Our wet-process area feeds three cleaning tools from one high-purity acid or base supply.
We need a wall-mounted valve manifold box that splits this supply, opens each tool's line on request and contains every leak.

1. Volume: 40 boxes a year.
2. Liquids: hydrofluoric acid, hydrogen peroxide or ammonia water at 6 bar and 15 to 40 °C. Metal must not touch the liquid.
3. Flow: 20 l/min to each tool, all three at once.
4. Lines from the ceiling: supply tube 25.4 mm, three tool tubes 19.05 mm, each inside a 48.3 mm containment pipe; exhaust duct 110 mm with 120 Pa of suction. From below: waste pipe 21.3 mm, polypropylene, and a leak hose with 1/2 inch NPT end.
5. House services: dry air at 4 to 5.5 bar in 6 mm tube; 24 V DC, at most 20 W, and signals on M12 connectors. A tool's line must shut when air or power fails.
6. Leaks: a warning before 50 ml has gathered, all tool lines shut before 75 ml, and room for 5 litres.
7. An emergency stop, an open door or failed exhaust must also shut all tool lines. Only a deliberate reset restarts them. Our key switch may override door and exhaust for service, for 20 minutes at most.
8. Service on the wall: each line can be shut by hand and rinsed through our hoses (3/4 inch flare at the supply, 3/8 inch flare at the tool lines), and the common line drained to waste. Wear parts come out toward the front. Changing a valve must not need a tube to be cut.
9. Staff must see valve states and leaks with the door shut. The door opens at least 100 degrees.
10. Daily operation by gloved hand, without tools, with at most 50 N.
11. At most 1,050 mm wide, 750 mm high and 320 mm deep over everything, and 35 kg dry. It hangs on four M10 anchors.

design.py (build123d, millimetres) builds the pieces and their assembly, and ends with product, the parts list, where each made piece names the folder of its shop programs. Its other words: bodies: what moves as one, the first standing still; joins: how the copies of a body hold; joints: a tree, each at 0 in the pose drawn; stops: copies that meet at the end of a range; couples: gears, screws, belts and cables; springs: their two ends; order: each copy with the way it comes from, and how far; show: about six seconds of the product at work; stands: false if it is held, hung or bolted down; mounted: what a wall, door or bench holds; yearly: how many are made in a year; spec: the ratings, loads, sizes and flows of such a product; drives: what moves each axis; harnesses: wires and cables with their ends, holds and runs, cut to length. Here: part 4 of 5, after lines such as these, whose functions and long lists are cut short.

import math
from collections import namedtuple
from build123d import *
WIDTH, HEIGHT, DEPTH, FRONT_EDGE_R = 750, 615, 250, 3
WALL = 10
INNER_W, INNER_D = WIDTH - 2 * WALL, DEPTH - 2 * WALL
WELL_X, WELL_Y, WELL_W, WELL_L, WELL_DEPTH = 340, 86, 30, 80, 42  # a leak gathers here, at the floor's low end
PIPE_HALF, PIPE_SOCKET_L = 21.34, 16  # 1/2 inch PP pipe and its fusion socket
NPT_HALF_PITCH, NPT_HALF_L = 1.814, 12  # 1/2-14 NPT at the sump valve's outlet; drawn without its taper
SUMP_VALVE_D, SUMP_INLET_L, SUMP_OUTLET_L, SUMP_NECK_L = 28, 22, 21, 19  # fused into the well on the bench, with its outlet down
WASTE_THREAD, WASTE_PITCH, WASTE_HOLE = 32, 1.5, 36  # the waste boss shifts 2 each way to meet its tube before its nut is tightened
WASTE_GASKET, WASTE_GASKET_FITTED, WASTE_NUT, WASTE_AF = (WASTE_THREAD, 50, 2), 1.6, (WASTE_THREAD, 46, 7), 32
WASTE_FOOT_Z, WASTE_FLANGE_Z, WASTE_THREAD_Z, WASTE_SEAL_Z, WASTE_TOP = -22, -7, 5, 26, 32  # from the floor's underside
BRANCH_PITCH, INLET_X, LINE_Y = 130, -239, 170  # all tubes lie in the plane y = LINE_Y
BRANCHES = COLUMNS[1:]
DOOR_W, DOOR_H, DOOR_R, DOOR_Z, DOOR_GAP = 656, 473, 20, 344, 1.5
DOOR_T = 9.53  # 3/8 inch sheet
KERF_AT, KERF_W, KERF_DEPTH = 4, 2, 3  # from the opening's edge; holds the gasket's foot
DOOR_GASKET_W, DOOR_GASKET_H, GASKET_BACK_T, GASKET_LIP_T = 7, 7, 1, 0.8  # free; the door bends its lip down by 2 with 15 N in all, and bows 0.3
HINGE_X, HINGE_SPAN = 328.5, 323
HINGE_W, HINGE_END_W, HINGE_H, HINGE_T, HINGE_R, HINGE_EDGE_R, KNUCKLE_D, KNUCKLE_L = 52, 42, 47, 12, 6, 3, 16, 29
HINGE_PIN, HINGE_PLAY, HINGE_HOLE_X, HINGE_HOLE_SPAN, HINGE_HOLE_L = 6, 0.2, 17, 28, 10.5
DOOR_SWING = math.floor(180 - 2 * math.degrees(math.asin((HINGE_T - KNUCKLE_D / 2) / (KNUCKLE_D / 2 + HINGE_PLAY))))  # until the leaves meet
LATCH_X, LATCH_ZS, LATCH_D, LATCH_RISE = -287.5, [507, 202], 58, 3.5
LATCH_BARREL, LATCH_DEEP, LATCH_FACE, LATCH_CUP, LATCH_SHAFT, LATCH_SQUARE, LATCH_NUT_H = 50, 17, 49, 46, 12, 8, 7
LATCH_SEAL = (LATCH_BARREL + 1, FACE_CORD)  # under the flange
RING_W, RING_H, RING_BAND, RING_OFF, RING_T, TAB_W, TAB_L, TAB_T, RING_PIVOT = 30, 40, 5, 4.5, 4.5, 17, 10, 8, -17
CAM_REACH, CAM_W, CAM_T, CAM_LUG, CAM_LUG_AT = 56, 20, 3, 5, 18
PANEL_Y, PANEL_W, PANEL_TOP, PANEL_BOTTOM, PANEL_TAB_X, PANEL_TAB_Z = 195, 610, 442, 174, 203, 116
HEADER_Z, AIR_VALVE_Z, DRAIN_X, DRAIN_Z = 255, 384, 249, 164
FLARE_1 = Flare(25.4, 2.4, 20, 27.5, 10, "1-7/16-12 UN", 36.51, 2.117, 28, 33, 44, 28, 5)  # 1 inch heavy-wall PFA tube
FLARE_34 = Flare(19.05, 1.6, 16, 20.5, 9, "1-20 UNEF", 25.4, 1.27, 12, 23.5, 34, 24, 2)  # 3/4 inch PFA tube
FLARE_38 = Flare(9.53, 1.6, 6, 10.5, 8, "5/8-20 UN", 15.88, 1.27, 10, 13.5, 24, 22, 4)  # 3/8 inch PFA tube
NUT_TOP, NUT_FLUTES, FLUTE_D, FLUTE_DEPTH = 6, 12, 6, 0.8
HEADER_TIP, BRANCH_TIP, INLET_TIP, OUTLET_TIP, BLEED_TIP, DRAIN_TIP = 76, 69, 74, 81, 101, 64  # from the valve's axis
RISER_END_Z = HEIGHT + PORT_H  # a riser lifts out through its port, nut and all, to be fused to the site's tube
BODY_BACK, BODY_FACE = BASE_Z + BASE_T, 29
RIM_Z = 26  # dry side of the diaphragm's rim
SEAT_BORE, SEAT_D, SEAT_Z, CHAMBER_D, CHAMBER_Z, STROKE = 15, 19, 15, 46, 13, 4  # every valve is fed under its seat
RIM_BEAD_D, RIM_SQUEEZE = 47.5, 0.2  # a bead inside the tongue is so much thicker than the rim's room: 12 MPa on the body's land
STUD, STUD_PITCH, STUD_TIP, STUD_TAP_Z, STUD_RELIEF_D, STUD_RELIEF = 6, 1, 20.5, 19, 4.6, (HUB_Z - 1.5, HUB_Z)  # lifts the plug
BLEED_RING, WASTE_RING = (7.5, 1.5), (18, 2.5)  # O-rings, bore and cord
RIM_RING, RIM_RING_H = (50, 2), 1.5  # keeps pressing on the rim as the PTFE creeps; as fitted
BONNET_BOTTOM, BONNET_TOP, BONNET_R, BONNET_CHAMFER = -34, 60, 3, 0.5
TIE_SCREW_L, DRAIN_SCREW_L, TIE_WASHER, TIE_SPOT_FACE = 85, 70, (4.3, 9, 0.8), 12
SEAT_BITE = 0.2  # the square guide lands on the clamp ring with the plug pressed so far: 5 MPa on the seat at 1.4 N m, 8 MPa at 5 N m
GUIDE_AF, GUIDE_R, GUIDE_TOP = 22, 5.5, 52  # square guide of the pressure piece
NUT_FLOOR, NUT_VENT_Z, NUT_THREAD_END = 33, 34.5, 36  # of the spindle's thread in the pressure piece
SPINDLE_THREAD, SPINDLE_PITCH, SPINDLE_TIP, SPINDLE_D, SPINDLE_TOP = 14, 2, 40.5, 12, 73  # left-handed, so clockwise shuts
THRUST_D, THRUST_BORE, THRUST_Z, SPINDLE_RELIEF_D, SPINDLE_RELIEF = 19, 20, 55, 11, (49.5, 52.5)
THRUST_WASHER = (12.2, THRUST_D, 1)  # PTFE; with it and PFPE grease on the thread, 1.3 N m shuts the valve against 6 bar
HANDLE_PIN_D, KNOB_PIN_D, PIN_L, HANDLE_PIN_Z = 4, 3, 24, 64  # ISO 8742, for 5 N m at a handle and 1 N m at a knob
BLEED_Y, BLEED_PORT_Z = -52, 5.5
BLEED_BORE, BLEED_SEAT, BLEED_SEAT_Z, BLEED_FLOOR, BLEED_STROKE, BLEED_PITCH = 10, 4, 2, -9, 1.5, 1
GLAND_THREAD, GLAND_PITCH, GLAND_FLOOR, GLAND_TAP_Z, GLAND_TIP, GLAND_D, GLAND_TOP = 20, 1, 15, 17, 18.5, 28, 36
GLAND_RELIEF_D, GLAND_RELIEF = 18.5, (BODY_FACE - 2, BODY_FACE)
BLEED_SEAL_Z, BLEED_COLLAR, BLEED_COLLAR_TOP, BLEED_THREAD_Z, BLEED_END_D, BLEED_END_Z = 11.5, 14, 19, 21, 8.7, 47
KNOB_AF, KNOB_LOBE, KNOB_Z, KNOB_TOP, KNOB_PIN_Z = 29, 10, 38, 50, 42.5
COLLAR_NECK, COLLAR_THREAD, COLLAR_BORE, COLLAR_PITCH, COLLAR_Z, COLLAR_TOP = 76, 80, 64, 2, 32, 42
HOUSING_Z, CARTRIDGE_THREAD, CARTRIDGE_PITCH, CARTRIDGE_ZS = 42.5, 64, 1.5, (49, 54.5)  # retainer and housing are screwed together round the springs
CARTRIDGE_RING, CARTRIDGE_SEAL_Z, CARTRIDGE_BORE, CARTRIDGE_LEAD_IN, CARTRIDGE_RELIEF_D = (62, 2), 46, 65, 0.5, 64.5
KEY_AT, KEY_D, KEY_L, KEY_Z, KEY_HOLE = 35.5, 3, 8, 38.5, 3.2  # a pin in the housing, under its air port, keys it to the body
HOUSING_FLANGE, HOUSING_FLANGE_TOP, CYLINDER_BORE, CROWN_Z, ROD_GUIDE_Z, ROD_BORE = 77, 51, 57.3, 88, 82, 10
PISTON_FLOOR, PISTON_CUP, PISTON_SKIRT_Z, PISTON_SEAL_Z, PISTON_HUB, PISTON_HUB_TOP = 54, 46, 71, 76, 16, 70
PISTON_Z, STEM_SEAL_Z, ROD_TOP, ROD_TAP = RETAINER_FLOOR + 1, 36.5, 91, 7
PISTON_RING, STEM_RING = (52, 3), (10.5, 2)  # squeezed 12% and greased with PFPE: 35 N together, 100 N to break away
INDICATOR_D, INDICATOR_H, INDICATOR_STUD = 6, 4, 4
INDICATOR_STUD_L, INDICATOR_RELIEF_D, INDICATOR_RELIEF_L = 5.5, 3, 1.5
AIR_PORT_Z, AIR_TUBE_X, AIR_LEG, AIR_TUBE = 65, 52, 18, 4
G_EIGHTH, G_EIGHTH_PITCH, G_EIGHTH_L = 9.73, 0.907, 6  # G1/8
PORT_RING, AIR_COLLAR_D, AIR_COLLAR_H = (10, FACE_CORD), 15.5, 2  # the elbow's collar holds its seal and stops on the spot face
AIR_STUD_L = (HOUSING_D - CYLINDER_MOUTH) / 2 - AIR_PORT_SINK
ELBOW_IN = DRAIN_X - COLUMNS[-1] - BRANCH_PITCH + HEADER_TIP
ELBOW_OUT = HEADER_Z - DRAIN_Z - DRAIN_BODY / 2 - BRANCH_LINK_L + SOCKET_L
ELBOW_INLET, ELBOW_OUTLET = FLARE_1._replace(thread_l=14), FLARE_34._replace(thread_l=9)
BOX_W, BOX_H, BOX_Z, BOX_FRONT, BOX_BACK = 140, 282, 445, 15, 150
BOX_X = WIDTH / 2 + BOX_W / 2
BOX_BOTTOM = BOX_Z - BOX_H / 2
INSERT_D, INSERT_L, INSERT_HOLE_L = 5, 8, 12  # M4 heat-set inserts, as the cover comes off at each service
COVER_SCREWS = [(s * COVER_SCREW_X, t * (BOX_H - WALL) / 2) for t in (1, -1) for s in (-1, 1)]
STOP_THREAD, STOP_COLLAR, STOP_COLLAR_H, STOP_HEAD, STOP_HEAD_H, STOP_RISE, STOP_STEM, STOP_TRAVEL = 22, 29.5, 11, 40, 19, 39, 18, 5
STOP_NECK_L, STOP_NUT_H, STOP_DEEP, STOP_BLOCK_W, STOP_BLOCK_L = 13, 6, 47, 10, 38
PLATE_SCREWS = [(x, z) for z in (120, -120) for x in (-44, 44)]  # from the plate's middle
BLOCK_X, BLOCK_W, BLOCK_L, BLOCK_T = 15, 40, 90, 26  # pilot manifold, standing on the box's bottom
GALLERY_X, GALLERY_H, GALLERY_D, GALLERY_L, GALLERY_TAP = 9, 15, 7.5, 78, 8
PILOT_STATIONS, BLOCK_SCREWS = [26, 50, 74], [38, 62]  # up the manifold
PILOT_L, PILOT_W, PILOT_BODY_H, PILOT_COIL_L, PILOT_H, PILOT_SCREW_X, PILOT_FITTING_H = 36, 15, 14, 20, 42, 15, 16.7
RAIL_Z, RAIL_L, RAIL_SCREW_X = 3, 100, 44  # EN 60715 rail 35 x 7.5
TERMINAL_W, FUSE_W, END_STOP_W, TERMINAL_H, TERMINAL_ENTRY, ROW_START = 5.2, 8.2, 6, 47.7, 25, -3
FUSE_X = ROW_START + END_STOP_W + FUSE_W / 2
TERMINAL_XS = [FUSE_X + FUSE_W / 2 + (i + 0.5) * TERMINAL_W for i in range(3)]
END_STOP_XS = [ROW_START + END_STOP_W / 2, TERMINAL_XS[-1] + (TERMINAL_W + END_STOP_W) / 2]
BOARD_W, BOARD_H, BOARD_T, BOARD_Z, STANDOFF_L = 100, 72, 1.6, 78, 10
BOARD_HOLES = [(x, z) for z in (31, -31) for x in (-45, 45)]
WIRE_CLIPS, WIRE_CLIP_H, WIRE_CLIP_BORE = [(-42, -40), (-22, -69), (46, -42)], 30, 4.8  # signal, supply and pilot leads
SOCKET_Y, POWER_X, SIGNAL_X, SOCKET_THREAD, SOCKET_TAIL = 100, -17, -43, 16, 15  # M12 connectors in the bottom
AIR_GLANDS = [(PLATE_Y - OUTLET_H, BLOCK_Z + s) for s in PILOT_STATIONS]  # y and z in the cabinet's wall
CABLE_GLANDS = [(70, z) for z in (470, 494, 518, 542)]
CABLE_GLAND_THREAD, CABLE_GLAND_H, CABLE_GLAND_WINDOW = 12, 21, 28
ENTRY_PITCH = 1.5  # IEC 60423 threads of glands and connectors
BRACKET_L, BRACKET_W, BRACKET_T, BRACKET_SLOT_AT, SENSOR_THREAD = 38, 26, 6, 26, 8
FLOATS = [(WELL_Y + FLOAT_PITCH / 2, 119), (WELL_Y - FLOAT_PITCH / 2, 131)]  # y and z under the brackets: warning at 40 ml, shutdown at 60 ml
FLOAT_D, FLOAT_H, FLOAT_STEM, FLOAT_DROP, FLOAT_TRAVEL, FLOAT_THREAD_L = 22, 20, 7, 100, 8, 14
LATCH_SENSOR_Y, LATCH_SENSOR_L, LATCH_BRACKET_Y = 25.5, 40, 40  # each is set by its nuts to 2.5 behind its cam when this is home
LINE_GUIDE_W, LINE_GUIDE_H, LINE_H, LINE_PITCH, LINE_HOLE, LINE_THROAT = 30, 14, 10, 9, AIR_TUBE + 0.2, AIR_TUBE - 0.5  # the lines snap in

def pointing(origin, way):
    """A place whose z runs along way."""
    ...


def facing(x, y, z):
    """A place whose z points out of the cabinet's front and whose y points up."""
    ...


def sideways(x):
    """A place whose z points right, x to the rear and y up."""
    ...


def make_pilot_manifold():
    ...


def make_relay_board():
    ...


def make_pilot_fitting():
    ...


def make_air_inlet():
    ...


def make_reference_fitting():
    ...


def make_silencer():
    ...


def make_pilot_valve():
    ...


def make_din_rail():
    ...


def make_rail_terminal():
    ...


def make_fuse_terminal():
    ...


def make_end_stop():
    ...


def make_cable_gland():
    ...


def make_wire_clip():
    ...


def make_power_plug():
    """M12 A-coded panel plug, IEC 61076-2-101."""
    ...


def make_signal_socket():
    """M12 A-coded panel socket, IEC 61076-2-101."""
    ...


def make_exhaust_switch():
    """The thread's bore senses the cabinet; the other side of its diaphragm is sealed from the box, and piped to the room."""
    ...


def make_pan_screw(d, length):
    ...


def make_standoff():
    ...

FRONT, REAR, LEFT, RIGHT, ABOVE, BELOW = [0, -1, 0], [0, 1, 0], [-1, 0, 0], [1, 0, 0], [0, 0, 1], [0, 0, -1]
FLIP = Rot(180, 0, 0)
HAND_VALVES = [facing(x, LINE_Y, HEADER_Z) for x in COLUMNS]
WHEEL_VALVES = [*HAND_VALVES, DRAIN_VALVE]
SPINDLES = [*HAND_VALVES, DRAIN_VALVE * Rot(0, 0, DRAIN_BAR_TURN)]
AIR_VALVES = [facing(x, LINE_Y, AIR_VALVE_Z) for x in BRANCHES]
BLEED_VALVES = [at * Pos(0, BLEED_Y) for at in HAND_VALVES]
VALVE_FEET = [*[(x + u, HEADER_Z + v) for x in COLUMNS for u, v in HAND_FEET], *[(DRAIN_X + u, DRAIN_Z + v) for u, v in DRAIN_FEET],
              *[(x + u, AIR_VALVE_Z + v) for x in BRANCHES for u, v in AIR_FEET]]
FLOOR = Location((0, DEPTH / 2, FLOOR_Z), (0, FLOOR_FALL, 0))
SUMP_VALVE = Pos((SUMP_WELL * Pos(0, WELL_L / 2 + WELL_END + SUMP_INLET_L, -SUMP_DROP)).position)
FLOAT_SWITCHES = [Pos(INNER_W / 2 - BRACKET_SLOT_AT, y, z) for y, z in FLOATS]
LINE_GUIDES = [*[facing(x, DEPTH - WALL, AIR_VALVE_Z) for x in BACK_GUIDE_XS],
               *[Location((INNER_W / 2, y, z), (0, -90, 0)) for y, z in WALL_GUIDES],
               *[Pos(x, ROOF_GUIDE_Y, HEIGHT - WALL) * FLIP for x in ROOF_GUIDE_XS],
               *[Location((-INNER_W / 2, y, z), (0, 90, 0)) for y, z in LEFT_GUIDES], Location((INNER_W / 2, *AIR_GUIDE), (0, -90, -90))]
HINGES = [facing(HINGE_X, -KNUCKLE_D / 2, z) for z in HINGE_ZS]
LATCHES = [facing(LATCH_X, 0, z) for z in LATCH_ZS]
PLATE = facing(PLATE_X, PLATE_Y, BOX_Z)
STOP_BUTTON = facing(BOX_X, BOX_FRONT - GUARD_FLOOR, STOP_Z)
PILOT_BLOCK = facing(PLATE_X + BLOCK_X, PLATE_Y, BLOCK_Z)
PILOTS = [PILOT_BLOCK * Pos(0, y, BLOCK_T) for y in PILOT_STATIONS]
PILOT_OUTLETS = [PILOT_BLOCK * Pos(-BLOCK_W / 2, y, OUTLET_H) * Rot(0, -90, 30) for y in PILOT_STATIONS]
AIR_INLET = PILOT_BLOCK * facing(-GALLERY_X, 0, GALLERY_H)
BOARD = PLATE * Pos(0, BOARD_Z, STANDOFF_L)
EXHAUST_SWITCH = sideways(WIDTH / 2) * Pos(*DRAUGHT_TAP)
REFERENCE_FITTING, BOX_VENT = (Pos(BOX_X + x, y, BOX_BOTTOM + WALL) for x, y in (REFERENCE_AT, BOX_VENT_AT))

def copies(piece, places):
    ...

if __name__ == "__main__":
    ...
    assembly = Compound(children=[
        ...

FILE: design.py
        *copies(make_pan_screw(4, 12), [PLATE * Pos(x, z) for x, z in PLATE_SCREWS]),  # Plate screw
        PILOT_BLOCK * make_pilot_manifold(),  # Pilot manifold-1
        *copies(make_pan_screw(4, 30), [PILOT_BLOCK * Pos(0, y, BLOCK_T) for y in BLOCK_SCREWS]),  # Manifold screw
        *copies(make_pilot_valve(), PILOTS),  # Pilot valve
        *copies(make_pan_screw(3, 20), [at * Pos(s * PILOT_SCREW_X, 0, PILOT_BODY_H) for at in PILOTS for s in (-1, 1)]),  # Pilot screw
        *copies(make_pilot_fitting(), PILOT_OUTLETS),  # Pilot fitting
        AIR_INLET * make_air_inlet(),  # Air inlet-1
        PILOT_BLOCK * facing(GALLERY_X, 0, GALLERY_H) * make_silencer(),  # Silencer-1
        PLATE * Pos(0, RAIL_Z) * make_din_rail(),  # DIN rail-1
        *copies(make_pan_screw(4, 6), [PLATE * Pos(s * RAIL_SCREW_X, RAIL_Z, 1) for s in (-1, 1)]),  # Rail screw
        PLATE * Pos(FUSE_X, RAIL_Z) * make_fuse_terminal(),  # Fuse terminal-1
        *copies(make_rail_terminal(), [PLATE * Pos(x, RAIL_Z) for x in TERMINAL_XS]),  # Rail terminal
        *copies(make_end_stop(), [PLATE * Pos(x, RAIL_Z) for x in END_STOP_XS]),  # End stop
        *copies(make_standoff(), [BOARD * Pos(x, z, -STANDOFF_L) for x, z in BOARD_HOLES]),  # Standoff
        *copies(make_wire_clip(), [PLATE * Pos(x, z) for x, z in WIRE_CLIPS]),  # Wire clip
        BOARD * make_relay_board(),  # Relay board-1
        *copies(make_pan_screw(3, 6), [BOARD * Pos(x, z, BOARD_T) for x, z in BOARD_HOLES]),  # Board screw
        Pos(BOX_X + POWER_X, SOCKET_Y, BOX_BOTTOM) * FLIP * make_power_plug(),  # Power plug-1
        Pos(BOX_X + SIGNAL_X, SOCKET_Y, BOX_BOTTOM) * FLIP * make_signal_socket(),  # Signal socket-1
        *copies(make_cable_gland(), [sideways(WIDTH / 2) * Pos(y, z) for y, z in AIR_GLANDS + CABLE_GLANDS]),  # Cable gland
        EXHAUST_SWITCH * make_exhaust_switch(),  # Exhaust switch-1
        REFERENCE_FITTING * make_reference_fitting(),  # Reference fitting-1
        BOX_VENT * make_silencer(),  # Box vent-1
    ])


# ================================================================ the product
WHITE, NATURAL, BLACK, GREY = "#ecebea plastic", "#f4f5f7 plastic", "black plastic", "light grey plastic"
HARD_SHUT, FULL_OPEN, BLEED_OPEN = -360 * SEAT_BITE / SPINDLE_PITCH, 360 * STROKE / SPINDLE_PITCH, 360 * BLEED_STROKE / BLEED_PITCH
LINE_BAR = 6
SUPPLY = [INLET_X, LINE_Y, RISER_END_Z - 3]
UNLATCHED = {"ring 1": 90, "ring 2": 90, "latch 1": 90, "latch 2": 90}
WHEEL_NAMES = ["inlet", "isolator 1", "isolator 2", "isolator 3", "drain"]
BLEED_NAMES = ["bleed 1", "bleed 2", "bleed 3", "bleed 4"]
WHEEL_BODIES = ["Inlet body-1", "Isolator body-1", "Isolator body-2", "Isolator body-3", "Drain body-1"]
WHEEL_BONNETS = ["Bonnet-1", "Bonnet-2", "Bonnet-3", "Bonnet-4", "Drain bonnet-1"]
WHEEL_HANDLES = ["Handwheel-1", "Handwheel-2", "Handwheel-3", "Handwheel-4", "Drain handle-1"]
WHEEL_BASES = ["Hand valve base-1", "Hand valve base-2", "Hand valve base-3", "Hand valve base-4", "Drain base-1"]
SPIDERS = ["Inlet spider-1", "Outlet spider-1", "Outlet spider-2", "Outlet spider-3"]
SPRING_NAMES = ["Inner spring", "Middle spring", "Outer spring"]
HINGE = f"covered hinge {HINGE_W} x {HINGE_H}, PA, M5 inserts, stop at {DOOR_SWING} degrees"
LATCH = "flush lift-and-turn ring latch, 50 mm hole, quarter turn, sealed"
STOP = "emergency stop 22 mm, plain 40 mm mushroom, pull release, 2 NC 24 V 3 A"
FLOAT_SWITCH = f"float switch PP, M8 stem {FLOAT_DROP} long, reed contact NC 24 V 0.5 A, with lead"
GROOVED_PIN = "centre-grooved pin ISO 8742, {} x {}, stainless, PTFE-coated"
PUSH_IN, SILENCER = "push-in pneumatic fitting {}, {} mm tube, straight, 10 bar", "sintered exhaust silencer G1/8"
BALL_VALVE = "compact angle ball valve PP, 1/2 inch fusion spigot to 1/2 NPT female, PTFE seats, long push-on handle"


def point(place, x=0, y=0, z=0):
    return [round(v, 3) for v in (place * Pos(x, y, z)).position]


def way(place, x=0, y=0, z=0):
    return [round(v, 5) for v in (place * Pos(x, y, z)).position - place.position]


def named(piece, last, first=1):
    return [f"{piece}-{n}" for n in range(first, last + 1)]


def thread(male, d, pitch, start, end):
    """start and end: points, or heights on the piece's own axis."""
    start, end = ([0, 0, p] if isinstance(p, (int, float)) else list(p) for p in (start, end))
    return {"male": male, "d": d, "pitch": pitch, "from": start, "to": end}


def port_thread(flare, tip, out):
    at = pointing(tip, out)
    return thread(True, flare.thread, flare.pitch, point(at, z=-flare.nose_l), point(at, z=-flare.nose_l - flare.thread_l))


def nut_thread(flare):
    return thread(False, flare.thread, flare.pitch, NUT_TOP - flare.nut_l, 1 - flare.nose_l)


def header_valve_threads(top, top_tip, bottom):
    return [port_thread(top, (0, top_tip, 0), (0, 1, 0)), port_thread(bottom, (0, -BLEED_TIP, BLEED_PORT_Z), (0, -1, 0)),
            thread(False, GLAND_THREAD, GLAND_PITCH, (0, BLEED_Y, BODY_FACE), (0, BLEED_Y, GLAND_TAP_Z))]


def made(name, material, finish, *threads, **more):
    return {name: {"folder": name.lower().replace(" ", "_"), "material": material, "finish": finish, **({"threads": threads} if threads else {}), **more}}


def bought(name, sold_as, material, finish, grams, *threads):
    return {name: {"bought": sold_as, "material": material, "finish": finish, "grams": grams, **({"threads": threads} if threads else {})}}


def standard(name, sold_as, finish=None, material=None):
    return {name: {"bought": sold_as, **({"finish": finish} if finish else {}), **({"material": material} if material else {})}}


def membranes(n, body, place):
    """The webs of diaphragm and backer are weak springs, 15 N/mm each, between the plug on that body and the clamped rim; they are slack when the valve is shut."""
    return [{"copy": f"{ply}-{n}", "from": [body, point(place, SEAT_BORE / 2, 0, RIM_Z)], "to": ["frame", point(place, RIM_BEAD_D / 2, 0, RIM_Z)]}
            for ply in ("Diaphragm", "Backer")]


def flow(start, end, valves, shut):
    """Acid at line pressure from start to end, with these valves open, until the one named shuts."""
    return {"of": "hydrofluoric acid", "bar": LINE_BAR, "in": start, "out": end, "open": valves, "shut": {**valves, shut: 0}}


def hinge_threads(side):
    return [thread(False, 5, 0.8, (side * HINGE_HOLE_X, y, -KNUCKLE_D / 2), (side * HINGE_HOLE_X, y, HINGE_HOLE_L - KNUCKLE_D / 2))
            for y in (HINGE_HOLE_SPAN / 2, -HINGE_HOLE_SPAN / 2)]


STUD_THREAD = thread(True, STUD, STUD_PITCH, STUD_TIP, STUD_RELIEF[0])
PIECES = {
    **made("Back", "PP", WHITE),
    **made("Front", "PP", WHITE),
    **made("Jamb", "PP", WHITE),
    **made("Left side", "PP", WHITE),
    **made("Intake hood", "PP", WHITE),
    **made("Right side", "PP", WHITE),
    **made("Roof", "PP", WHITE),
    **made("Floor", "PP", WHITE),
    **made("Line port", "PP", NATURAL),
    **made("Inlet spider", "PP", NATURAL),
    **made("Outlet spider", "PP", NATURAL),
    **made("Exhaust collar", "PP", NATURAL),
    **made("Panel post", "PP", "dark grey plastic"),
    **made("Sump well", "PP", WHITE),
    **made("Waste boss", "PP", WHITE, thread(True, WASTE_THREAD, WASTE_PITCH, WASTE_TOP, WASTE_THREAD_Z)),
    **made("Sensor bracket", "PP", WHITE),
    **made("Line guide", "PP", WHITE),
    **made("Door", "PVC", "#a9c6f0 clear"),
    **made("Lip rail", "PVC", "#1f4596 plastic"),
    **made("Drip lip", "PVC", "#a9c6f0 clear"),
    **made("Valve panel", "PP", WHITE),
    **made("Inlet body", "PFA", NATURAL, *header_valve_threads(FLARE_1, INLET_TIP, FLARE_34)),
    **made("Isolator body", "PFA", NATURAL, *header_valve_threads(FLARE_34, BRANCH_TIP, FLARE_38), port_thread(FLARE_1, (-HEADER_TIP, 0, 0), (-1, 0, 0))),
    **made("Drain body", "PFA", NATURAL, port_thread(FLARE_34, (0, -DRAIN_TIP, 0), (0, -1, 0))),
    **made("Hand valve base", "PP", NATURAL),

    **made("Drain base", "PP", NATURAL),
    **made("Bonnet", "PVDF", NATURAL),
    **made("Drain bonnet", "PVDF", NATURAL),
    **made("Clamp ring", "PVDF", NATURAL),
    **made("Nut bar", "stainless steel 316", "white paint"),  # PTFE-coated
    **made("Diaphragm", "PTFE", NATURAL, thread(False, STUD, STUD_PITCH, RIM_Z, STUD_TAP_Z)),  # modified PTFE
    **made("Backer", "PTFE", NATURAL),
    **made("Pressure piece", "PVDF", "dark grey plastic", STUD_THREAD, thread(False, SPINDLE_THREAD, SPINDLE_PITCH, GUIDE_TOP - STROKE, NUT_THREAD_END)),
    **made("Spindle", "PEEK", NATURAL, thread(True, SPINDLE_THREAD, SPINDLE_PITCH, SPINDLE_TIP, SPINDLE_RELIEF[0])),
    **made("Handwheel", "PVDF", NATURAL),
    **made("Drain handle", "PVDF", NATURAL),
    **made("Bleed stem", "PCTFE", NATURAL, thread(True, BLEED_BORE, BLEED_PITCH, KNOB_Z, BLEED_THREAD_Z)),
    **made("Bleed gland", "PVDF", NATURAL, thread(True, GLAND_THREAD, GLAND_PITCH, GLAND_TIP, GLAND_RELIEF[0]),
           thread(False, BLEED_BORE, BLEED_PITCH, GLAND_TOP, BLEED_COLLAR_TOP + BLEED_STROKE)),
    **made("Bleed knob", "PVDF", NATURAL),
    **made("Flush cap", "PFA", NATURAL, nut_thread(FLARE_34)),
    **made("Bleed cap", "PFA", NATURAL, nut_thread(FLARE_38)),
    **made("Air valve body", "PFA", NATURAL, port_thread(FLARE_34, (0, OUTLET_TIP, 0), (0, 1, 0)),
           thread(True, COLLAR_THREAD, COLLAR_PITCH, COLLAR_TOP, COLLAR_Z)),
    **made("Air valve base", "PP", NATURAL),
    **made("Retainer", "PVDF", NATURAL, thread(True, CARTRIDGE_THREAD, CARTRIDGE_PITCH, *reversed(CARTRIDGE_ZS))),
    **made("Piston", "PVDF", "dark grey plastic", STUD_THREAD, thread(False, INDICATOR_STUD, 0.7, ROD_TOP, ROD_TOP - ROD_TAP)),
    **made("Indicator", "PP", "#c8321e plastic", thread(True, INDICATOR_STUD, 0.7, -INDICATOR_STUD_L, -INDICATOR_RELIEF_L)),
    **made("Outer spring", "stainless steel 304", "stainless steel"),
    **made("Middle spring", "stainless steel 304", "stainless steel"),
    **made("Inner spring", "stainless steel 304", "stainless steel"),
    **made("Actuator housing", "PVDF", NATURAL, thread(False, CARTRIDGE_THREAD, CARTRIDGE_PITCH, *CARTRIDGE_ZS)),
    **made("Union ring", "PVDF", NATURAL, thread(False, COLLAR_THREAD, COLLAR_PITCH, COLLAR_Z, COLLAR_TOP)),
    **made("Header link", "PFA", NATURAL),
    **made("Branch link", "PFA", NATURAL),
    **made("Header nut", "PFA", NATURAL, nut_thread(FLARE_1)),
    **made("Branch nut", "PFA", NATURAL, nut_thread(FLARE_34)),
    **made("Drain elbow", "PFA", NATURAL, port_thread(ELBOW_INLET, (-ELBOW_IN, 0, 0), (-1, 0, 0)), port_thread(ELBOW_OUTLET, (0, -ELBOW_OUT, 0), (0, -1, 0))),
    **made("Inlet riser", "PFA", "clear", set=True),  # all three kinds are flared once their nut is on
    **made("Outlet riser", "PFA", "clear", set=True),
    **made("Waste tube", "PFA", "clear", set=True),
    **made("Box back", "PP", WHITE),
    **made("Box inner side", "PP", WHITE),
    **made("Box outer side", "PP", WHITE),
    **made("Box top", "PP", WHITE),
    **made("Box bottom", "PP", WHITE),
    **made("Box cover", "PP", WHITE),
    **made("Cover gasket", "foam", "grey foam"),  # closed-cell EPDM
    **made("Plate boss", "PP", WHITE),
    **made("Mounting plate", "aluminium 5052-H32", "aluminium"),
    **made("Pilot manifold", "aluminium 6061-T6", "aluminium"),
    **made("Relay board", "FR4", "green plastic"),

    **bought("Hinge frame leaf", HINGE, "PA6-GF30", BLACK, 28, *hinge_threads(1)),
    **bought("Hinge door leaf", HINGE, "PA6-GF30", BLACK, 22, *hinge_threads(-1)),
    **bought("Hinge pin", HINGE, "stainless steel 316", "blackened steel", 10),
    **bought("Latch housing", LATCH, "PA6-GF30", BLACK, 22, thread(True, LATCH_BARREL, 1.5, -LATCH_DEEP, -DOOR_T)),
    **bought("Latch cup", LATCH, "PA6-GF30", BLACK, 20, thread(False, 5, 0.8, -2 * WALL - CAM_T, 9 - 2 * WALL - CAM_T)),
    **bought("Latch ring", LATCH, "PA6-GF30", BLACK, 4),
    **bought("Latch nut", LATCH, "PA6-GF30", BLACK, 5, thread(False, LATCH_BARREL, 1.5, 0, -LATCH_NUT_H)),
    **bought("Latch cam", LATCH, "stainless steel 316", "black paint", 28),
    **bought("Door gasket", f"push-in lip seal {DOOR_GASKET_W} x {DOOR_GASKET_H} for a {KERF_W} mm kerf, solid EPDM 60 Shore A, endless with vulcanised corners",
             "rubber EPDM", "white rubber", 48),
    **bought("Sump valve", BALL_VALVE, "PP", GREY, 30, thread(False, PIPE_HALF, NPT_HALF_PITCH, -SUMP_OUTLET_L, NPT_HALF_L - SUMP_OUTLET_L)),
    **bought("Sump ball", BALL_VALVE, "PP", GREY, 3),
    **bought("Sump handle", BALL_VALVE, "PP", "blue plastic", 6),
    **bought("Waste nut", f"back nut M{WASTE_THREAD} x {WASTE_PITCH}, PP", "PP", WHITE, 6.5, thread(False, WASTE_THREAD, WASTE_PITCH, 0, WASTE_NUT[2])),
    **bought("Waste gasket", "flat gasket {} x {} x {}, EPDM".format(*WASTE_GASKET), "rubber EPDM", "black rubber", 2.7),
    **bought("Exhaust switch", "differential pressure switch, PVDF port G1/8, 4 mm reference port, PTFE diaphragm, closes at 50 Pa, 24 V 0.1 A, with leads",
             "PVDF", GREY, 40, thread(True, G_EIGHTH, G_EIGHTH_PITCH, -WALL, 0)),
    **bought("Float stem", FLOAT_SWITCH, "PP", WHITE, 8, thread(True, SENSOR_THREAD, 1, FLOAT_THREAD_L, 0)),
    **bought("Float", FLOAT_SWITCH, "PP", WHITE, 4),
    **bought("Latch sensor", "inductive sensor M8 x 40, PTFE-coated, non-flush, 4 mm on all metals, PNP 24 V 0.2 A, with lead", "stainless steel 316", BLACK, 14,
             thread(True, SENSOR_THREAD, 1, 0, -LATCH_SENSOR_L)),
    **bought("Air elbow", "swivel tube elbow PVDF, G1/8, 4 mm tube, 10 bar", "PVDF", "white plastic", 7, thread(True, G_EIGHTH, G_EIGHTH_PITCH, -AIR_STUD_L, 0)),
    **bought("Stop guard", "guard collar for a 22 mm emergency stop, 74 mm", "PA6", "#f7c51e plastic", 40),
    **bought("Stop body", STOP, "PA6", BLACK, 14, thread(True, STOP_THREAD, 1.5, -STOP_NECK_L, -0.5)),
    **bought("Stop head", STOP, "PA6", "#e4140c plastic", 14),
    **bought("Stop nut", STOP, "PA6", GREY, 4, thread(False, STOP_THREAD, 1.5, 0, -STOP_NUT_H)),
    **bought("Stop contacts", STOP, "PA6", GREY, 28),
    **bought("Pilot valve", "solenoid pilot valve 3/2, 15 mm, sub-base, closed at rest, 24 V DC 2.5 W, with seal and leads", "PBT-GF30", BLACK, 40),
    **bought("Pilot fitting", PUSH_IN.format("M5", AIR_TUBE), "brass", "nickel", 5, thread(True, 5, 0.8, -4, 0)),
    **bought("Reference fitting", PUSH_IN.format("G1/8", AIR_TUBE), "brass", "nickel", 13, thread(True, G_EIGHTH, G_EIGHTH_PITCH, -G_EIGHTH_L, 0)),
    **bought("Air inlet", PUSH_IN.format("G1/8", 6), "brass", "nickel", 11, thread(True, G_EIGHTH, G_EIGHTH_PITCH, -G_EIGHTH_L, 0)),
    **bought("Silencer", SILENCER, "HDPE", "white plastic", 2, thread(True, G_EIGHTH, G_EIGHTH_PITCH, -G_EIGHTH_L, 0)),
    **bought("Box vent", SILENCER, "HDPE", "white plastic", 2, thread(True, G_EIGHTH, G_EIGHTH_PITCH, -G_EIGHTH_L, 0)),
    **bought("DIN rail", "DIN rail 35 x 7.5, 100 long", "steel", "zinc steel", 36),
    **bought("Fuse terminal", "rail fuse terminal with 5 x 20 fuse 1 A", "PA6 V0", BLACK, 16),
    **bought("Rail terminal", "rail terminal 2.5 mm2 24 A", "PA6-GF30 V0", GREY, 7.3),
    **bought("End stop", "rail end clamp 6 mm", "PA6 V0", GREY, 6),
    **bought("Standoff", "hexagon board spacer M3 x 10, male-female, brass", "brass", "nickel", 2.2,
             thread(True, 3, 0.5, -6, 0), thread(False, 3, 0.5, STANDOFF_L, STANDOFF_L - 7)),
    **bought("Wire clip", "stand-off wire clip 30 mm, M4 stud, nylon", "PA6", NATURAL, 2, thread(True, 4, 0.7, -6, 0)),
    **bought("Power plug", "panel plug M12 A, 4 pins, front mount, 250 V, 4 A, with leads", "brass", "nickel", 20,
             thread(True, SOCKET_THREAD, ENTRY_PITCH, -SOCKET_TAIL, 0), thread(True, 12, 1, 13, 3)),  # the site's cable screws onto the M12 thread
    **bought("Signal socket", "panel socket M12 A, 8 pins, front mount, 30 V, 2 A, with leads", "brass", "nickel", 21,
             thread(True, SOCKET_THREAD, ENTRY_PITCH, -SOCKET_TAIL, 0), thread(False, 12, 1, 4, -5)),
    **bought("Sealing washer", "ptfe washer M6, 6.4 x 12 x 1.6", "PTFE", NATURAL, 0.3),
    **bought("Hinge washer", "ptfe washer M5, 5.3 x 10 x 1", "PTFE", NATURAL, 0.12),
    **bought("Thrust washer", "ptfe washer {} x {} x {}".format(*THRUST_WASHER), "PTFE", NATURAL, 0.36),
    **bought("Cover spacer", "round spacer M4 x 2, bore 4.3, outside 7, nylon", "PA6", NATURAL, 0.05),
    **bought("Handle pin", GROOVED_PIN.format(HANDLE_PIN_D, PIN_L), "stainless steel 316", "white paint", 2.4),
    **bought("Knob pin", GROOVED_PIN.format(KNOB_PIN_D, PIN_L), "stainless steel 316", "white paint", 1.3),
    **bought("Cable gland", "cable gland M12 x 1.5, cable 3.5 to 7 mm, PVDF, IP68", "PVDF", GREY, 6, thread(True, CABLE_GLAND_THREAD, ENTRY_PITCH, -8, 0)),

    # the paint on screws and pins is a PTFE coat
    **standard("Panel screw", "ISO7045 M6x25", "dark grey paint", "stainless steel 316"),
    **standard("Foot screw", "ISO7380 M5x16", "white paint", "stainless steel 316"),
    **standard("Tie screw", f"ISO4762 M4x{TIE_SCREW_L}", "white paint", "stainless steel 316"),
    **standard("Drain screw", f"ISO4762 M4x{DRAIN_SCREW_L}", "white paint", "stainless steel 316"),
    **standard("Tie washer", "ISO7089 M4", "white paint", "stainless steel 316"),
    **standard("Key pin", f"ISO2338 {KEY_D}x{KEY_L}", "white paint", "stainless steel 316"),
    **standard("Base screw", "ISO10642 M4x16", "white paint", "stainless steel 316"),
    **standard("Lock screw", "ISO7045 M3x6", "white paint", "stainless steel 316"),
    **standard("Jamb screw", "ISO7045 M5x30", "black paint", "stainless steel 316"),
    **standard("Door screw", "ISO7045 M5x20", "black paint", "stainless steel 316"),
    **standard("Cam screw", "ISO7045 M5x8", "black paint", "stainless steel 316"),  # comes with the latch and has a locking patch
    **standard("Box screw", "ISO7045 M6x30", "white paint", "stainless steel 316"),
    **standard("Box washer", "ISO7089 M6", "stainless steel", "stainless steel 316"),
    **standard("Box nut", "ISO4032 M6", "stainless steel", "stainless steel 316"),
    **standard("Cover screw", "ISO7045 M4x16", "dark grey paint", "stainless steel 316"),
    **standard("Cover insert", f"INSERT M4x{INSERT_L}"),
    **standard("Plate screw", "ISO7045 M4x12"),
    **standard("Manifold screw", "ISO7045 M4x30"),
    **standard("Pilot screw", "ISO7045 M3x20"),
    **standard("Rail screw", "ISO7045 M4x6"),
    **standard("Board screw", "ISO7045 M3x6"),
    **standard("Sensor nut", "ISO4035 M8x1", NATURAL, "PVDF"),
    **standard("Bleed seal", "ORING {}x{}".format(*BLEED_RING), material="FFKM"),
    **standard("Rim seal", "ORING {}x{}".format(*RIM_RING), material="rubber EPDM"),
    **standard("Stem seal", "ORING {}x{}".format(*STEM_RING), material="rubber EPDM"),
    **standard("Retainer seal", "ORING {}x{}".format(*CARTRIDGE_RING), material="rubber EPDM"),
    **standard("Piston seal", "ORING {}x{}".format(*PISTON_RING), material="rubber FKM"),
    **standard("Port seal", "ORING {}x{}".format(*PORT_RING), material="rubber FKM"),
    **standard("Latch seal", "ORING {}x{}".format(*LATCH_SEAL), material="rubber EPDM"),
    **standard("Waste seal", "ORING {}x{}".format(*WASTE_RING), material="FFKM"),
}

# ---------------------------------------------------------------- joins
SHELL_WELDS = {  # hot-gas welds with PP rod
    "Back-1": ["Left side-1", "Right side-1", "Roof-1", "Floor-1", *named("Panel post", 6), *named("Line guide", 3)],
    "Front-1": ["Left side-1", "Right side-1", "Roof-1", "Floor-1", "Jamb-1"],
    "Roof-1": ["Left side-1", "Right side-1", "Exhaust collar-1", *named("Line port", 4), *named("Line guide", 9, 7)],
    "Floor-1": ["Left side-1", "Right side-1", "Sump well-1"],
    "Right side-1": [*named("Sensor bracket", 2), *named("Line guide", 6, 4), "Line guide-12"],
    "Left side-1": [*named("Sensor bracket", 4, 3), *named("Line guide", 11, 10), "Intake hood-1"],
    "Box back-1": ["Box inner side-1", "Box outer side-1", "Box top-1", "Box bottom-1", *named("Plate boss", 4)],
    "Box top-1": ["Box inner side-1", "Box outer side-1"],
    "Box bottom-1": ["Box inner side-1", "Box outer side-1"],
}
TUBE_WELDS = [  # socket fusion
    ("Sump valve-1", "Sump well-1"),
    *zip(named("Header link", 4), ["Inlet body-1", *named("Isolator body", 3)]),
    *zip(named("Branch link", 4), [*named("Air valve body", 3), "Drain body-1"]),
]
JOINS = [
    *[[other, piece, "weld"] for piece, others in SHELL_WELDS.items() for other in others],
    *[[link, other, "weld"] for link, other in TUBE_WELDS],
    *[[spider, port, "rests"] for spider, port in zip(SPIDERS, named("Line port", 4))],  # until the containment pipe traps it
    ["Lip rail-1", "Door-1", "glue"],  # solvent cement
    ["Drip lip-1", "Lip rail-1", "glue"],
    ["Door gasket-1", "Jamb-1", "press"],
    *[[f"Handle pin-{n}", f"Spindle-{n}", "press"] for n in range(1, 6)],
    *[[f"Knob pin-{n}", f"Bleed stem-{n}", "press"] for n in range(1, 5)],
    *[[f"Key pin-{n}", f"Actuator housing-{n}", "press"] for n in range(1, 4)],
    *[[f"Cover insert-{n}", "Box top-1" if z > 0 else "Box bottom-1", "press"] for n, (_, z) in enumerate(COVER_SCREWS, 1)],  # knurled and melted in
    *[[stop, "DIN rail-1", "clamp"] for stop in named("End stop", 2)],
]

# ---------------------------------------------------------------- what moves
BODIES = {
    "frame": ["Back-1"],
    "door": ["Door-1", "Lip rail-1", "Drip lip-1", *named("Hinge door leaf", 2), *named("Door screw", 4),
             *named("Hinge washer", 8, 5), *named("Latch housing", 2), *named("Latch seal", 2), *named("Latch nut", 2)],
    "stop button": ["Stop head-1"],
    "sump valve": ["Sump ball-1", "Sump handle-1"],
}
JOINTS = [
    {"name": "door", "type": "hinge", "on": "frame", "moves": "door", "at": [HINGE_X, -KNUCKLE_D / 2, DOOR_Z], "axis": ABOVE, "range": [0, DOOR_SWING],
     "after": UNLATCHED},
    {"name": "stop button", "type": "slide", "on": "frame", "moves": "stop button", "at": point(STOP_BUTTON, z=STOP_RISE), "axis": REAR, "range": [0, STOP_TRAVEL],
     "holds_by": ["Stop body-1", "Stop head-1"]},
    {"name": "sump valve", "type": "hinge", "on": "frame", "moves": "sump valve", "at": point(SUMP_VALVE), "axis": RIGHT, "range": [0, 90],
     "holds_by": ["Sump valve-1", "Sump ball-1"]},
]
STOPS = [{"joint": "door", "at": DOOR_SWING, "between": ["Hinge door leaf-1", "Hinge frame leaf-1"]}]
COUPLES, SPRINGS, DRIVES = [], [], []

for n, at in enumerate(LATCHES, 1):
    latch, ring = f"latch {n}", f"ring {n}"
    BODIES |= {latch: [f"Latch cup-{n}", f"Latch cam-{n}", f"Cam screw-{n}"], ring: [f"Latch ring-{n}"]}
    JOINTS += [{"name": latch, "type": "hinge", "on": "door", "moves": latch, "at": point(at), "axis": FRONT, "range": [0, 90],
                "holds_by": [f"Latch housing-{n}", f"Latch cup-{n}"]},
               {"name": ring, "type": "hinge", "on": latch, "moves": ring, "at": point(at, RING_PIVOT, 0, LATCH_RISE - TAB_T / 2), "axis": BELOW,
                "range": [0, 90], "holds_by": "hand"}]
    STOPS += [{"joint": latch, "at": end, "between": [f"Latch cam-{n}", f"Latch housing-{n}"]} for end in (0, 90)]

for n, (name, at) in enumerate(zip(WHEEL_NAMES, WHEEL_VALVES), 1):
    lift = f"{name} lift"
    BODIES |= {name: [f"Spindle-{n}", WHEEL_HANDLES[n - 1], f"Handle pin-{n}"], lift: [f"Pressure piece-{n}", f"Diaphragm-{n}", f"Backer-{n}"]}
    JOINTS += [{"name": name, "type": "hinge", "on": "frame", "moves": name, "at": point(at, z=BONNET_TOP), "axis": FRONT, "range": [HARD_SHUT, FULL_OPEN]},
               {"name": lift, "type": "slide", "on": "frame", "moves": lift, "at": point(at, z=SPINDLE_TIP), "axis": FRONT, "range": [-SEAT_BITE, STROKE]}]
    SPRINGS += membranes(n, lift, at)
    COUPLES += [{"follows": lift, "drive": name, "ratio": SPINDLE_PITCH / 360, "between": [f"Pressure piece-{n}", f"Spindle-{n}"], "left": True}]
    STOPS += [{"joint": name, "at": HARD_SHUT, "between": [f"Pressure piece-{n}", f"Clamp ring-{n}"]},
              {"joint": name, "at": FULL_OPEN, "between": [f"Pressure piece-{n}", WHEEL_BONNETS[n - 1]]}]

for n, (name, at) in enumerate(zip(BLEED_NAMES, BLEED_VALVES), 1):
    BODIES[name] = [f"Bleed stem-{n}", f"Bleed seal-{n}", f"Bleed knob-{n}", f"Knob pin-{n}"]
    JOINTS += [{"name": name, "type": "screw", "on": "frame", "moves": name, "at": point(at, z=BODY_FACE), "axis": FRONT, "pitch": BLEED_PITCH, "range": [0, BLEED_OPEN]}]
    STOPS += [{"joint": name, "at": 0, "between": [f"Bleed stem-{n}", WHEEL_BODIES[n - 1]]},
              {"joint": name, "at": BLEED_OPEN, "between": [f"Bleed stem-{n}", f"Bleed gland-{n}"]}]

for n, at in enumerate(AIR_VALVES, 1):
    name = f"air valve {n}"
    BODIES[name] = [f"Piston-{n}", f"Diaphragm-{n + 5}", f"Backer-{n + 5}", f"Piston seal-{n}", f"Stem seal-{n}", f"Indicator-{n}"]
    JOINTS += [{"name": name, "type": "slide", "on": "frame", "moves": name, "at": point(at, z=PISTON_SEAL_Z), "axis": FRONT, "range": [0, STROKE]}]
    STOPS += [{"joint": name, "at": 0, "between": [f"Diaphragm-{n + 5}", f"Air valve body-{n}"]},
              {"joint": name, "at": STROKE, "between": [f"Piston-{n}", f"Actuator housing-{n}"]}]
    SPRINGS += [{"copy": f"{spring}-{n}", "from": [name, point(at, z=PISTON_FLOOR)], "to": ["frame", point(at, z=CROWN_Z)]} for spring in SPRING_NAMES]
    SPRINGS += membranes(n + 5, name, at)
    DRIVES += [{"joint": name, "by": [f"Actuator housing-{n}", f"Piston-{n}"], "rated": 970, "peak": 1330, "speed": 15, "brake": False}]  # 2425 mm2 at 4 and 5.5 bar, before the springs

for n, at in enumerate(FLOAT_SWITCHES, 1):
    name = f"float {n}"
    BODIES[name] = [f"Float-{n}"]
    JOINTS += [{"name": name, "type": "slide", "on": "frame", "moves": name, "at": point(at, z=-FLOAT_DROP), "axis": ABOVE, "range": [0, FLOAT_TRAVEL], "holds_by": "load"}]


# ---------------------------------------------------------------- order of assembly
def put(names, side=None, travel=40):
    return {"put": [names] if isinstance(names, str) else names, **({"from": side, "travel": travel} if side else {})}


def through_door(names, *moves):
    """In through the door opening; moves lead from its place to where it has a straight way out."""
    return {**put(names), "path": [*moves, [0, -DEPTH, 0]]}


def group(name, *steps):
    return {"group": name, "steps": list(steps)}


def tube_end(size, n, side):
    """The nut screws the link onto the welder's mandrel, which holds it square; behind a split heat shield it is fused to the bare body, from that side."""
    return [group(f"{size} end {n}", put(f"{size} nut-{n}"), put(f"{size} link-{n}", side)), put(f"@{size} end {n}", side)]


def flared_line(name, tube, nut, side, travel):
    """The nut is slid along the tube, the tube's end is flared, and both come from that side."""
    return [group(name, put(tube), put(nut, side, travel)), put(f"@{name}", side, travel)]


def hand_valve_steps(n):
    screws = named("Tie screw", 4 * n, 4 * n - 3) if n <= len(HAND_VALVES) else named("Drain screw", 4)
    return [
        group(f"closure {n}", put(f"Clamp ring-{n}"), put(f"Pressure piece-{n}", FRONT),
              *[put(f"{piece}-{n}", REAR) for piece in ("Backer", "Rim seal", "Diaphragm")], put(f"Spindle-{n}", FRONT), put(f"Thrust washer-{n}", FRONT)),
        put(f"@closure {n}", FRONT),
        put(WHEEL_BONNETS[n - 1], FRONT, 60), put(named("Nut bar", 2 * n, 2 * n - 1), REAR), put(named("Tie washer", 4 * n, 4 * n - 3), FRONT),
        put(screws, FRONT, 100), put(WHEEL_BASES[n - 1], REAR), put(named("Base screw", 4 * n, 4 * n - 3), REAR),
        put(WHEEL_HANDLES[n - 1], FRONT), put(f"Handle pin-{n}", way(SPINDLES[n - 1], x=-1)),
    ]


def bleed_valve_steps(n):
    return [
        group(f"bleed {n}", put(f"Bleed stem-{n}"), put(f"Bleed seal-{n}", REAR), put(f"Bleed gland-{n}", FRONT)),
        put(f"@bleed {n}", FRONT), put(f"Lock screw-{n}", FRONT), put(f"Bleed knob-{n}", FRONT), put(f"Knob pin-{n}", LEFT),
        put(f"Bleed cap-{n - 1}" if n > 1 else "Flush cap-1", BELOW),
    ]


def air_valve_steps(n):
    k = n + len(WHEEL_VALVES)
    return [
        put(f"Air valve body-{n}"), *tube_end("Branch", n, BELOW), put(f"Air valve base-{n}", REAR), put(named("Base screw", 4 * k, 4 * k - 3), REAR),
        group(f"actuator {n}", put(f"Retainer-{n}"), put(f"Retainer seal-{n}", FRONT),
              group(f"piston {n}", put(f"Piston-{n}"), put(f"Piston seal-{n}", FRONT), put(f"Stem seal-{n}", REAR), put(f"Indicator-{n}", FRONT)),
              put(f"@piston {n}", FRONT), *[put(f"{spring}-{n}", FRONT, 50) for spring in SPRING_NAMES],
              put(f"Actuator housing-{n}", FRONT, 60), put(f"Key pin-{n}", REAR),  # screwed home under an arbor press
              *[put(f"{piece}-{k}", REAR) for piece in ("Backer", "Rim seal", "Diaphragm")]),  # finger-tight; the springs keep the piston from turning
        put(f"@actuator {n}", FRONT), put(f"Union ring-{n}", FRONT, 70),
        group(f"air elbow {n}", put(f"Air elbow-{n}"), put(f"Port seal-{n}", LEFT)), put(f"@air elbow {n}", RIGHT),
    ]


SHELL_STEPS = [
    put("Back-1"), put([*named("Panel post", 6), *named("Line guide", 3)], FRONT),
    group("floor", put("Floor-1"), group("well", put("Sump well-1"), put(["Sump valve-1", "Sump ball-1"], REAR)), put("@well", way(FLOOR, z=-1))), put("@floor", FRONT),
    group("left side", put("Left side-1"), put([*named("Sensor bracket", 4, 3), *named("Line guide", 11, 10), "Intake hood-1"], RIGHT)), put("@left side", FRONT, DEPTH),
    group("right side", put("Right side-1"), put([*named("Sensor bracket", 2), *named("Line guide", 6, 4), "Line guide-12"], LEFT)), put("@right side", FRONT, DEPTH),
    group("roof", put("Roof-1"), put([*named("Line port", 4), "Exhaust collar-1"], ABOVE), put(named("Line guide", 9, 7), BELOW)), put("@roof", ABOVE),
    group("front", put("Front-1"), put("Jamb-1", REAR)), put("@front", FRONT),
    put("Sump handle-1", RIGHT), put(named("Cable gland", 7), RIGHT),
    *[step for n, (y, _) in enumerate(FLOATS, 1) for step in (through_door([f"Float stem-{n}", f"Float-{n}"], [0, WELL_Y - y, 0], [0, 0, 60], [-60, 0, 60]),
                                                              through_door(f"Sensor nut-{n}", [0, 0, 40], [-60, 0, 0]))],
    *[step for n in (1, 2) for step in (group(f"latch sensor {n}", put(f"Latch sensor-{n}"), put(f"Sensor nut-{n + 2}", FRONT), put(f"Sensor nut-{n + 4}", REAR)),
                                        through_door(f"@latch sensor {n}", [0, 0, -BRACKET_W], [60, 0, 0]))],
]
CONTROL_STEPS = [
    group("control box", put("Box back-1"), put(named("Plate boss", 4), FRONT), put(["Box inner side-1", "Box outer side-1"], FRONT),
          put("Box top-1", ABOVE), put("Box bottom-1", BELOW), put(named("Cover insert", 4), FRONT)),
    put("@control box", RIGHT), *[through_door(named(piece, 4), [-80, 0, 0]) for piece in ("Sealing washer", "Box screw")],
    *[{**put(named(piece, 4)), "path": [[20, 0, 0], [0, -BOX_BACK, 0]]} for piece in ("Box washer", "Box nut")],
    group("controls", put("Mounting plate-1"),
          group("pilots", put("Pilot manifold-1"), put(named("Pilot fitting", 3), LEFT)),
          put("@pilots", FRONT), put(named("Manifold screw", 2), FRONT),
          put(named("Pilot valve", 3), FRONT), put(named("Pilot screw", 6), FRONT, 60), put("DIN rail-1", FRONT), put(named("Rail screw", 2), FRONT),
          *[put(block, RIGHT, RAIL_L) for block in ("End stop-1", "Fuse terminal-1", *named("Rail terminal", 3), "End stop-2")],
          put([*named("Standoff", 4), *named("Wire clip", 3)], FRONT), put("Relay board-1", FRONT), put(named("Board screw", 4), FRONT)),
    put("@controls", FRONT, 140), put(named("Plate screw", 4), FRONT, 130),
    put(["Air inlet-1", "Silencer-1", "Power plug-1", "Signal socket-1"], BELOW), {**put("Exhaust switch-1"), "path": [[25, 0, 0], [0, -BOX_BACK, 0]]},
    {**put(["Reference fitting-1", "Box vent-1"]), "path": [[0, 0, 10], [0, -BOX_BACK, 0]]},
]
MANIFOLD_STEPS = [
    group("manifold", put("Inlet body-1"), *tube_end("Header", 1, RIGHT), *hand_valve_steps(1), *bleed_valve_steps(1),
          *[step for n in (1, 2, 3) for step in (
              group(f"isolator {n}", put(f"Isolator body-{n}"), *tube_end("Header", n + 1, RIGHT), *hand_valve_steps(n + 1), *bleed_valve_steps(n + 1)),
              put(f"@isolator {n}", RIGHT), group(f"air valve {n}", *air_valve_steps(n)), put(f"@air valve {n}", ABOVE))],
          put("Drain elbow-1", RIGHT), group("drain", put("Drain body-1"), *tube_end("Branch", 4, ABOVE), *hand_valve_steps(5)),
          put("@drain", BELOW), put("Valve panel-1", REAR), put(named("Foot screw", len(VALVE_FEET)), FRONT, 130)),
    through_door("@manifold", [0, 0, 30]), put(named("Panel screw", 6), FRONT),
    *flared_line("waste tube", "Waste tube-1", "Branch nut-8", BELOW, 130), through_door("Waste nut-1", [0, -120, 0], [0, 0, 70]),
    group("waste boss", put("Waste boss-1"), put(["Waste seal-1", "Waste gasket-1"], way(FLOOR, z=1))), put("@waste boss", way(FLOOR, z=-1), 90),
    *flared_line("inlet riser", "Inlet riser-1", "Header nut-5", ABOVE, 360),
    *[step for n in (1, 2, 3) for step in flared_line(f"riser {n}", f"Outlet riser-{n}", f"Branch nut-{n + 4}", ABOVE, 220)],
    put(SPIDERS, ABOVE),
]
CLOSING_STEPS = [
    group("cover", put("Box cover-1"), put("Stop guard-1", FRONT), put(["Stop body-1", "Stop head-1"], FRONT, 60), put("Stop nut-1", REAR), put("Stop contacts-1", REAR)),
    put("Cover gasket-1", FRONT), put(named("Cover spacer", 4), FRONT), put("@cover", FRONT, 60), put(named("Cover screw", 4), FRONT),
    put("Door gasket-1", FRONT), put(named("Hinge frame leaf", 2), FRONT), *[through_door(named(piece, 4), [0, 32, 0], [-60, 0, 0]) for piece in ("Hinge washer", "Jamb screw")],
    group("door", put("Door-1"), put("Lip rail-1", REAR), put("Drip lip-1", REAR),
          *[step for n in (1, 2) for step in (
              group(f"latch {n}", put([f"Latch housing-{n}", f"Latch cup-{n}", f"Latch ring-{n}"]), put(f"Latch seal-{n}", REAR)),
              put(f"@latch {n}", FRONT), put(f"Latch nut-{n}", REAR), put(f"Latch cam-{n}", REAR), put(f"Cam screw-{n}", REAR))],
          put(named("Hinge door leaf", 2), FRONT), put(named("Hinge washer", 8, 5), REAR), put(named("Door screw", 4), REAR)),
    {**put("@door", FRONT, 60), "turn": {"at": point(HINGES[0]), "axis": ABOVE, "angle": 90}},  # hung and pinned while open, then swung shut and latched
    put(named("Hinge pin", 2), ABOVE, 60),
]


# ---------------------------------------------------------------- wires and air tubes
# Supply: 24 V DC, 0.5 A from the site at the power plug, through the 1 A fuse terminal to J1 of the relay board.
# Shutdown: two force-guided relays hold themselves in, each through one NC contact of the stop button (J5).
# In series they feed the three pilots (2.5 W each, J3) and close the permit contact for the chemical supply (power plug, pins 2 and 4).
# Their coils' current comes through both latch sensors (PNP, J7 and J8), the exhaust switch (J9) and the upper float (NC, J6): each drops both directly.
# Only the end of a reset pulse pulls the two in again, and only if both had dropped. The site's key switch bridges latches and exhaust for 15 minutes.
# Signal socket (J2): three requests, reset and that bypass in; lower float (J4) and "latched and exhausted" out, by contacts that are no part of that chain.
# Exhaust: room air enters by the slots in the left side, leaves the hood over the sump, and rises past the valves to the roof collar.
# The switch compares the cabinet with the room, through a tube to the box's underside.
# Air: 4 to 5.5 bar at the inlet under the box; each pilot feeds its actuator through a 4 mm PFA tube.
def guide_hold(n, hole=0):
    at = LINE_GUIDES[n - 1]
    return {"by": f"Line guide-{n}", "at": point(at, 0, hole * LINE_PITCH, LINE_H), "along": way(at, x=1)}


def gland_hold(n):
    return {"by": f"Cable gland-{n}", "at": [WIDTH / 2 + 6, *(AIR_GLANDS + CABLE_GLANDS)[n - 1]], "along": RIGHT}


def before_gland(n):
    return [INNER_W / 2 - CABLE_GLAND_H, *CABLE_GLANDS[n - 1]]


def clip_hold(n):
    return {"by": f"Wire clip-{n}", "at": point(PLATE, *WIRE_CLIPS[n - 1], WIRE_CLIP_H), "along": ABOVE}


def board_end(ref, **more):
    return {"board": "Relay board-1", "ref": ref, **more}


def terminal_ends(side):
    """The lower (-1) or upper (1) entries of the fuse and the three terminals."""
    return {f"t{n}": {"on": block, "by": "ferrule", "at": point(PLATE, x, RAIL_Z + side * (TERMINAL_H / 2 - 2), TERMINAL_ENTRY), "out": [0, 0, side]}
            for n, (block, x) in enumerate(zip(["Fuse terminal-1", *named("Rail terminal", 3)], [FUSE_X, *TERMINAL_XS]), 1)}


def stop_end(block, side):
    return {"on": "Stop contacts-1", "by": "ferrule", "out": [0, 0, side],
            "at": point(STOP_BUTTON, block * STOP_BLOCK_W / 2, side * (STOP_BLOCK_L / 2 - 2), 8 - STOP_DEEP)}

def air_tube(n):
    guides = range(1, 5 - n)
    mouth, behind = [INNER_W / 2, *AIR_GLANDS[n - 1]], [BRANCHES[n - 1] + AIR_TUBE_X, PANEL_Y + WALL, AIR_VALVE_Z]
    return {"name": f"Air tube {n}", "after": "Power plug-1",  # clipped to the bare back wall; the panel goes in over its free end
            "ends": {"pilot": {"on": f"Pilot fitting-{n}", "by": "fitting", "at": point(PILOT_OUTLETS[n - 1], z=PILOT_FITTING_H), "out": LEFT},
                     "valve": {"on": f"Air elbow-{n}", "by": "fitting", "at": point(AIR_VALVES[n - 1], AIR_TUBE_X, 0, AIR_PORT_Z - AIR_LEG), "out": REAR,
                               "after": "Panel screw-1"}},
            "holds": {"gland": gland_hold(n), "wall": guide_hold(12, n - 2), **{f"g{k}": guide_hold(k, n - 2) for k in guides}},
            "runs": [["pilot", 49, "gland", 104, mouth, "wall", 125, "g1", *[item for k in guides[1:] for item in (BRANCH_PITCH + 2, f"g{k}")], 150, behind, "valve"]],
            "cables": [{"kind": "clear PFA hose", "d": AIR_TUBE, "from": "pilot", "to": "valve"}]}
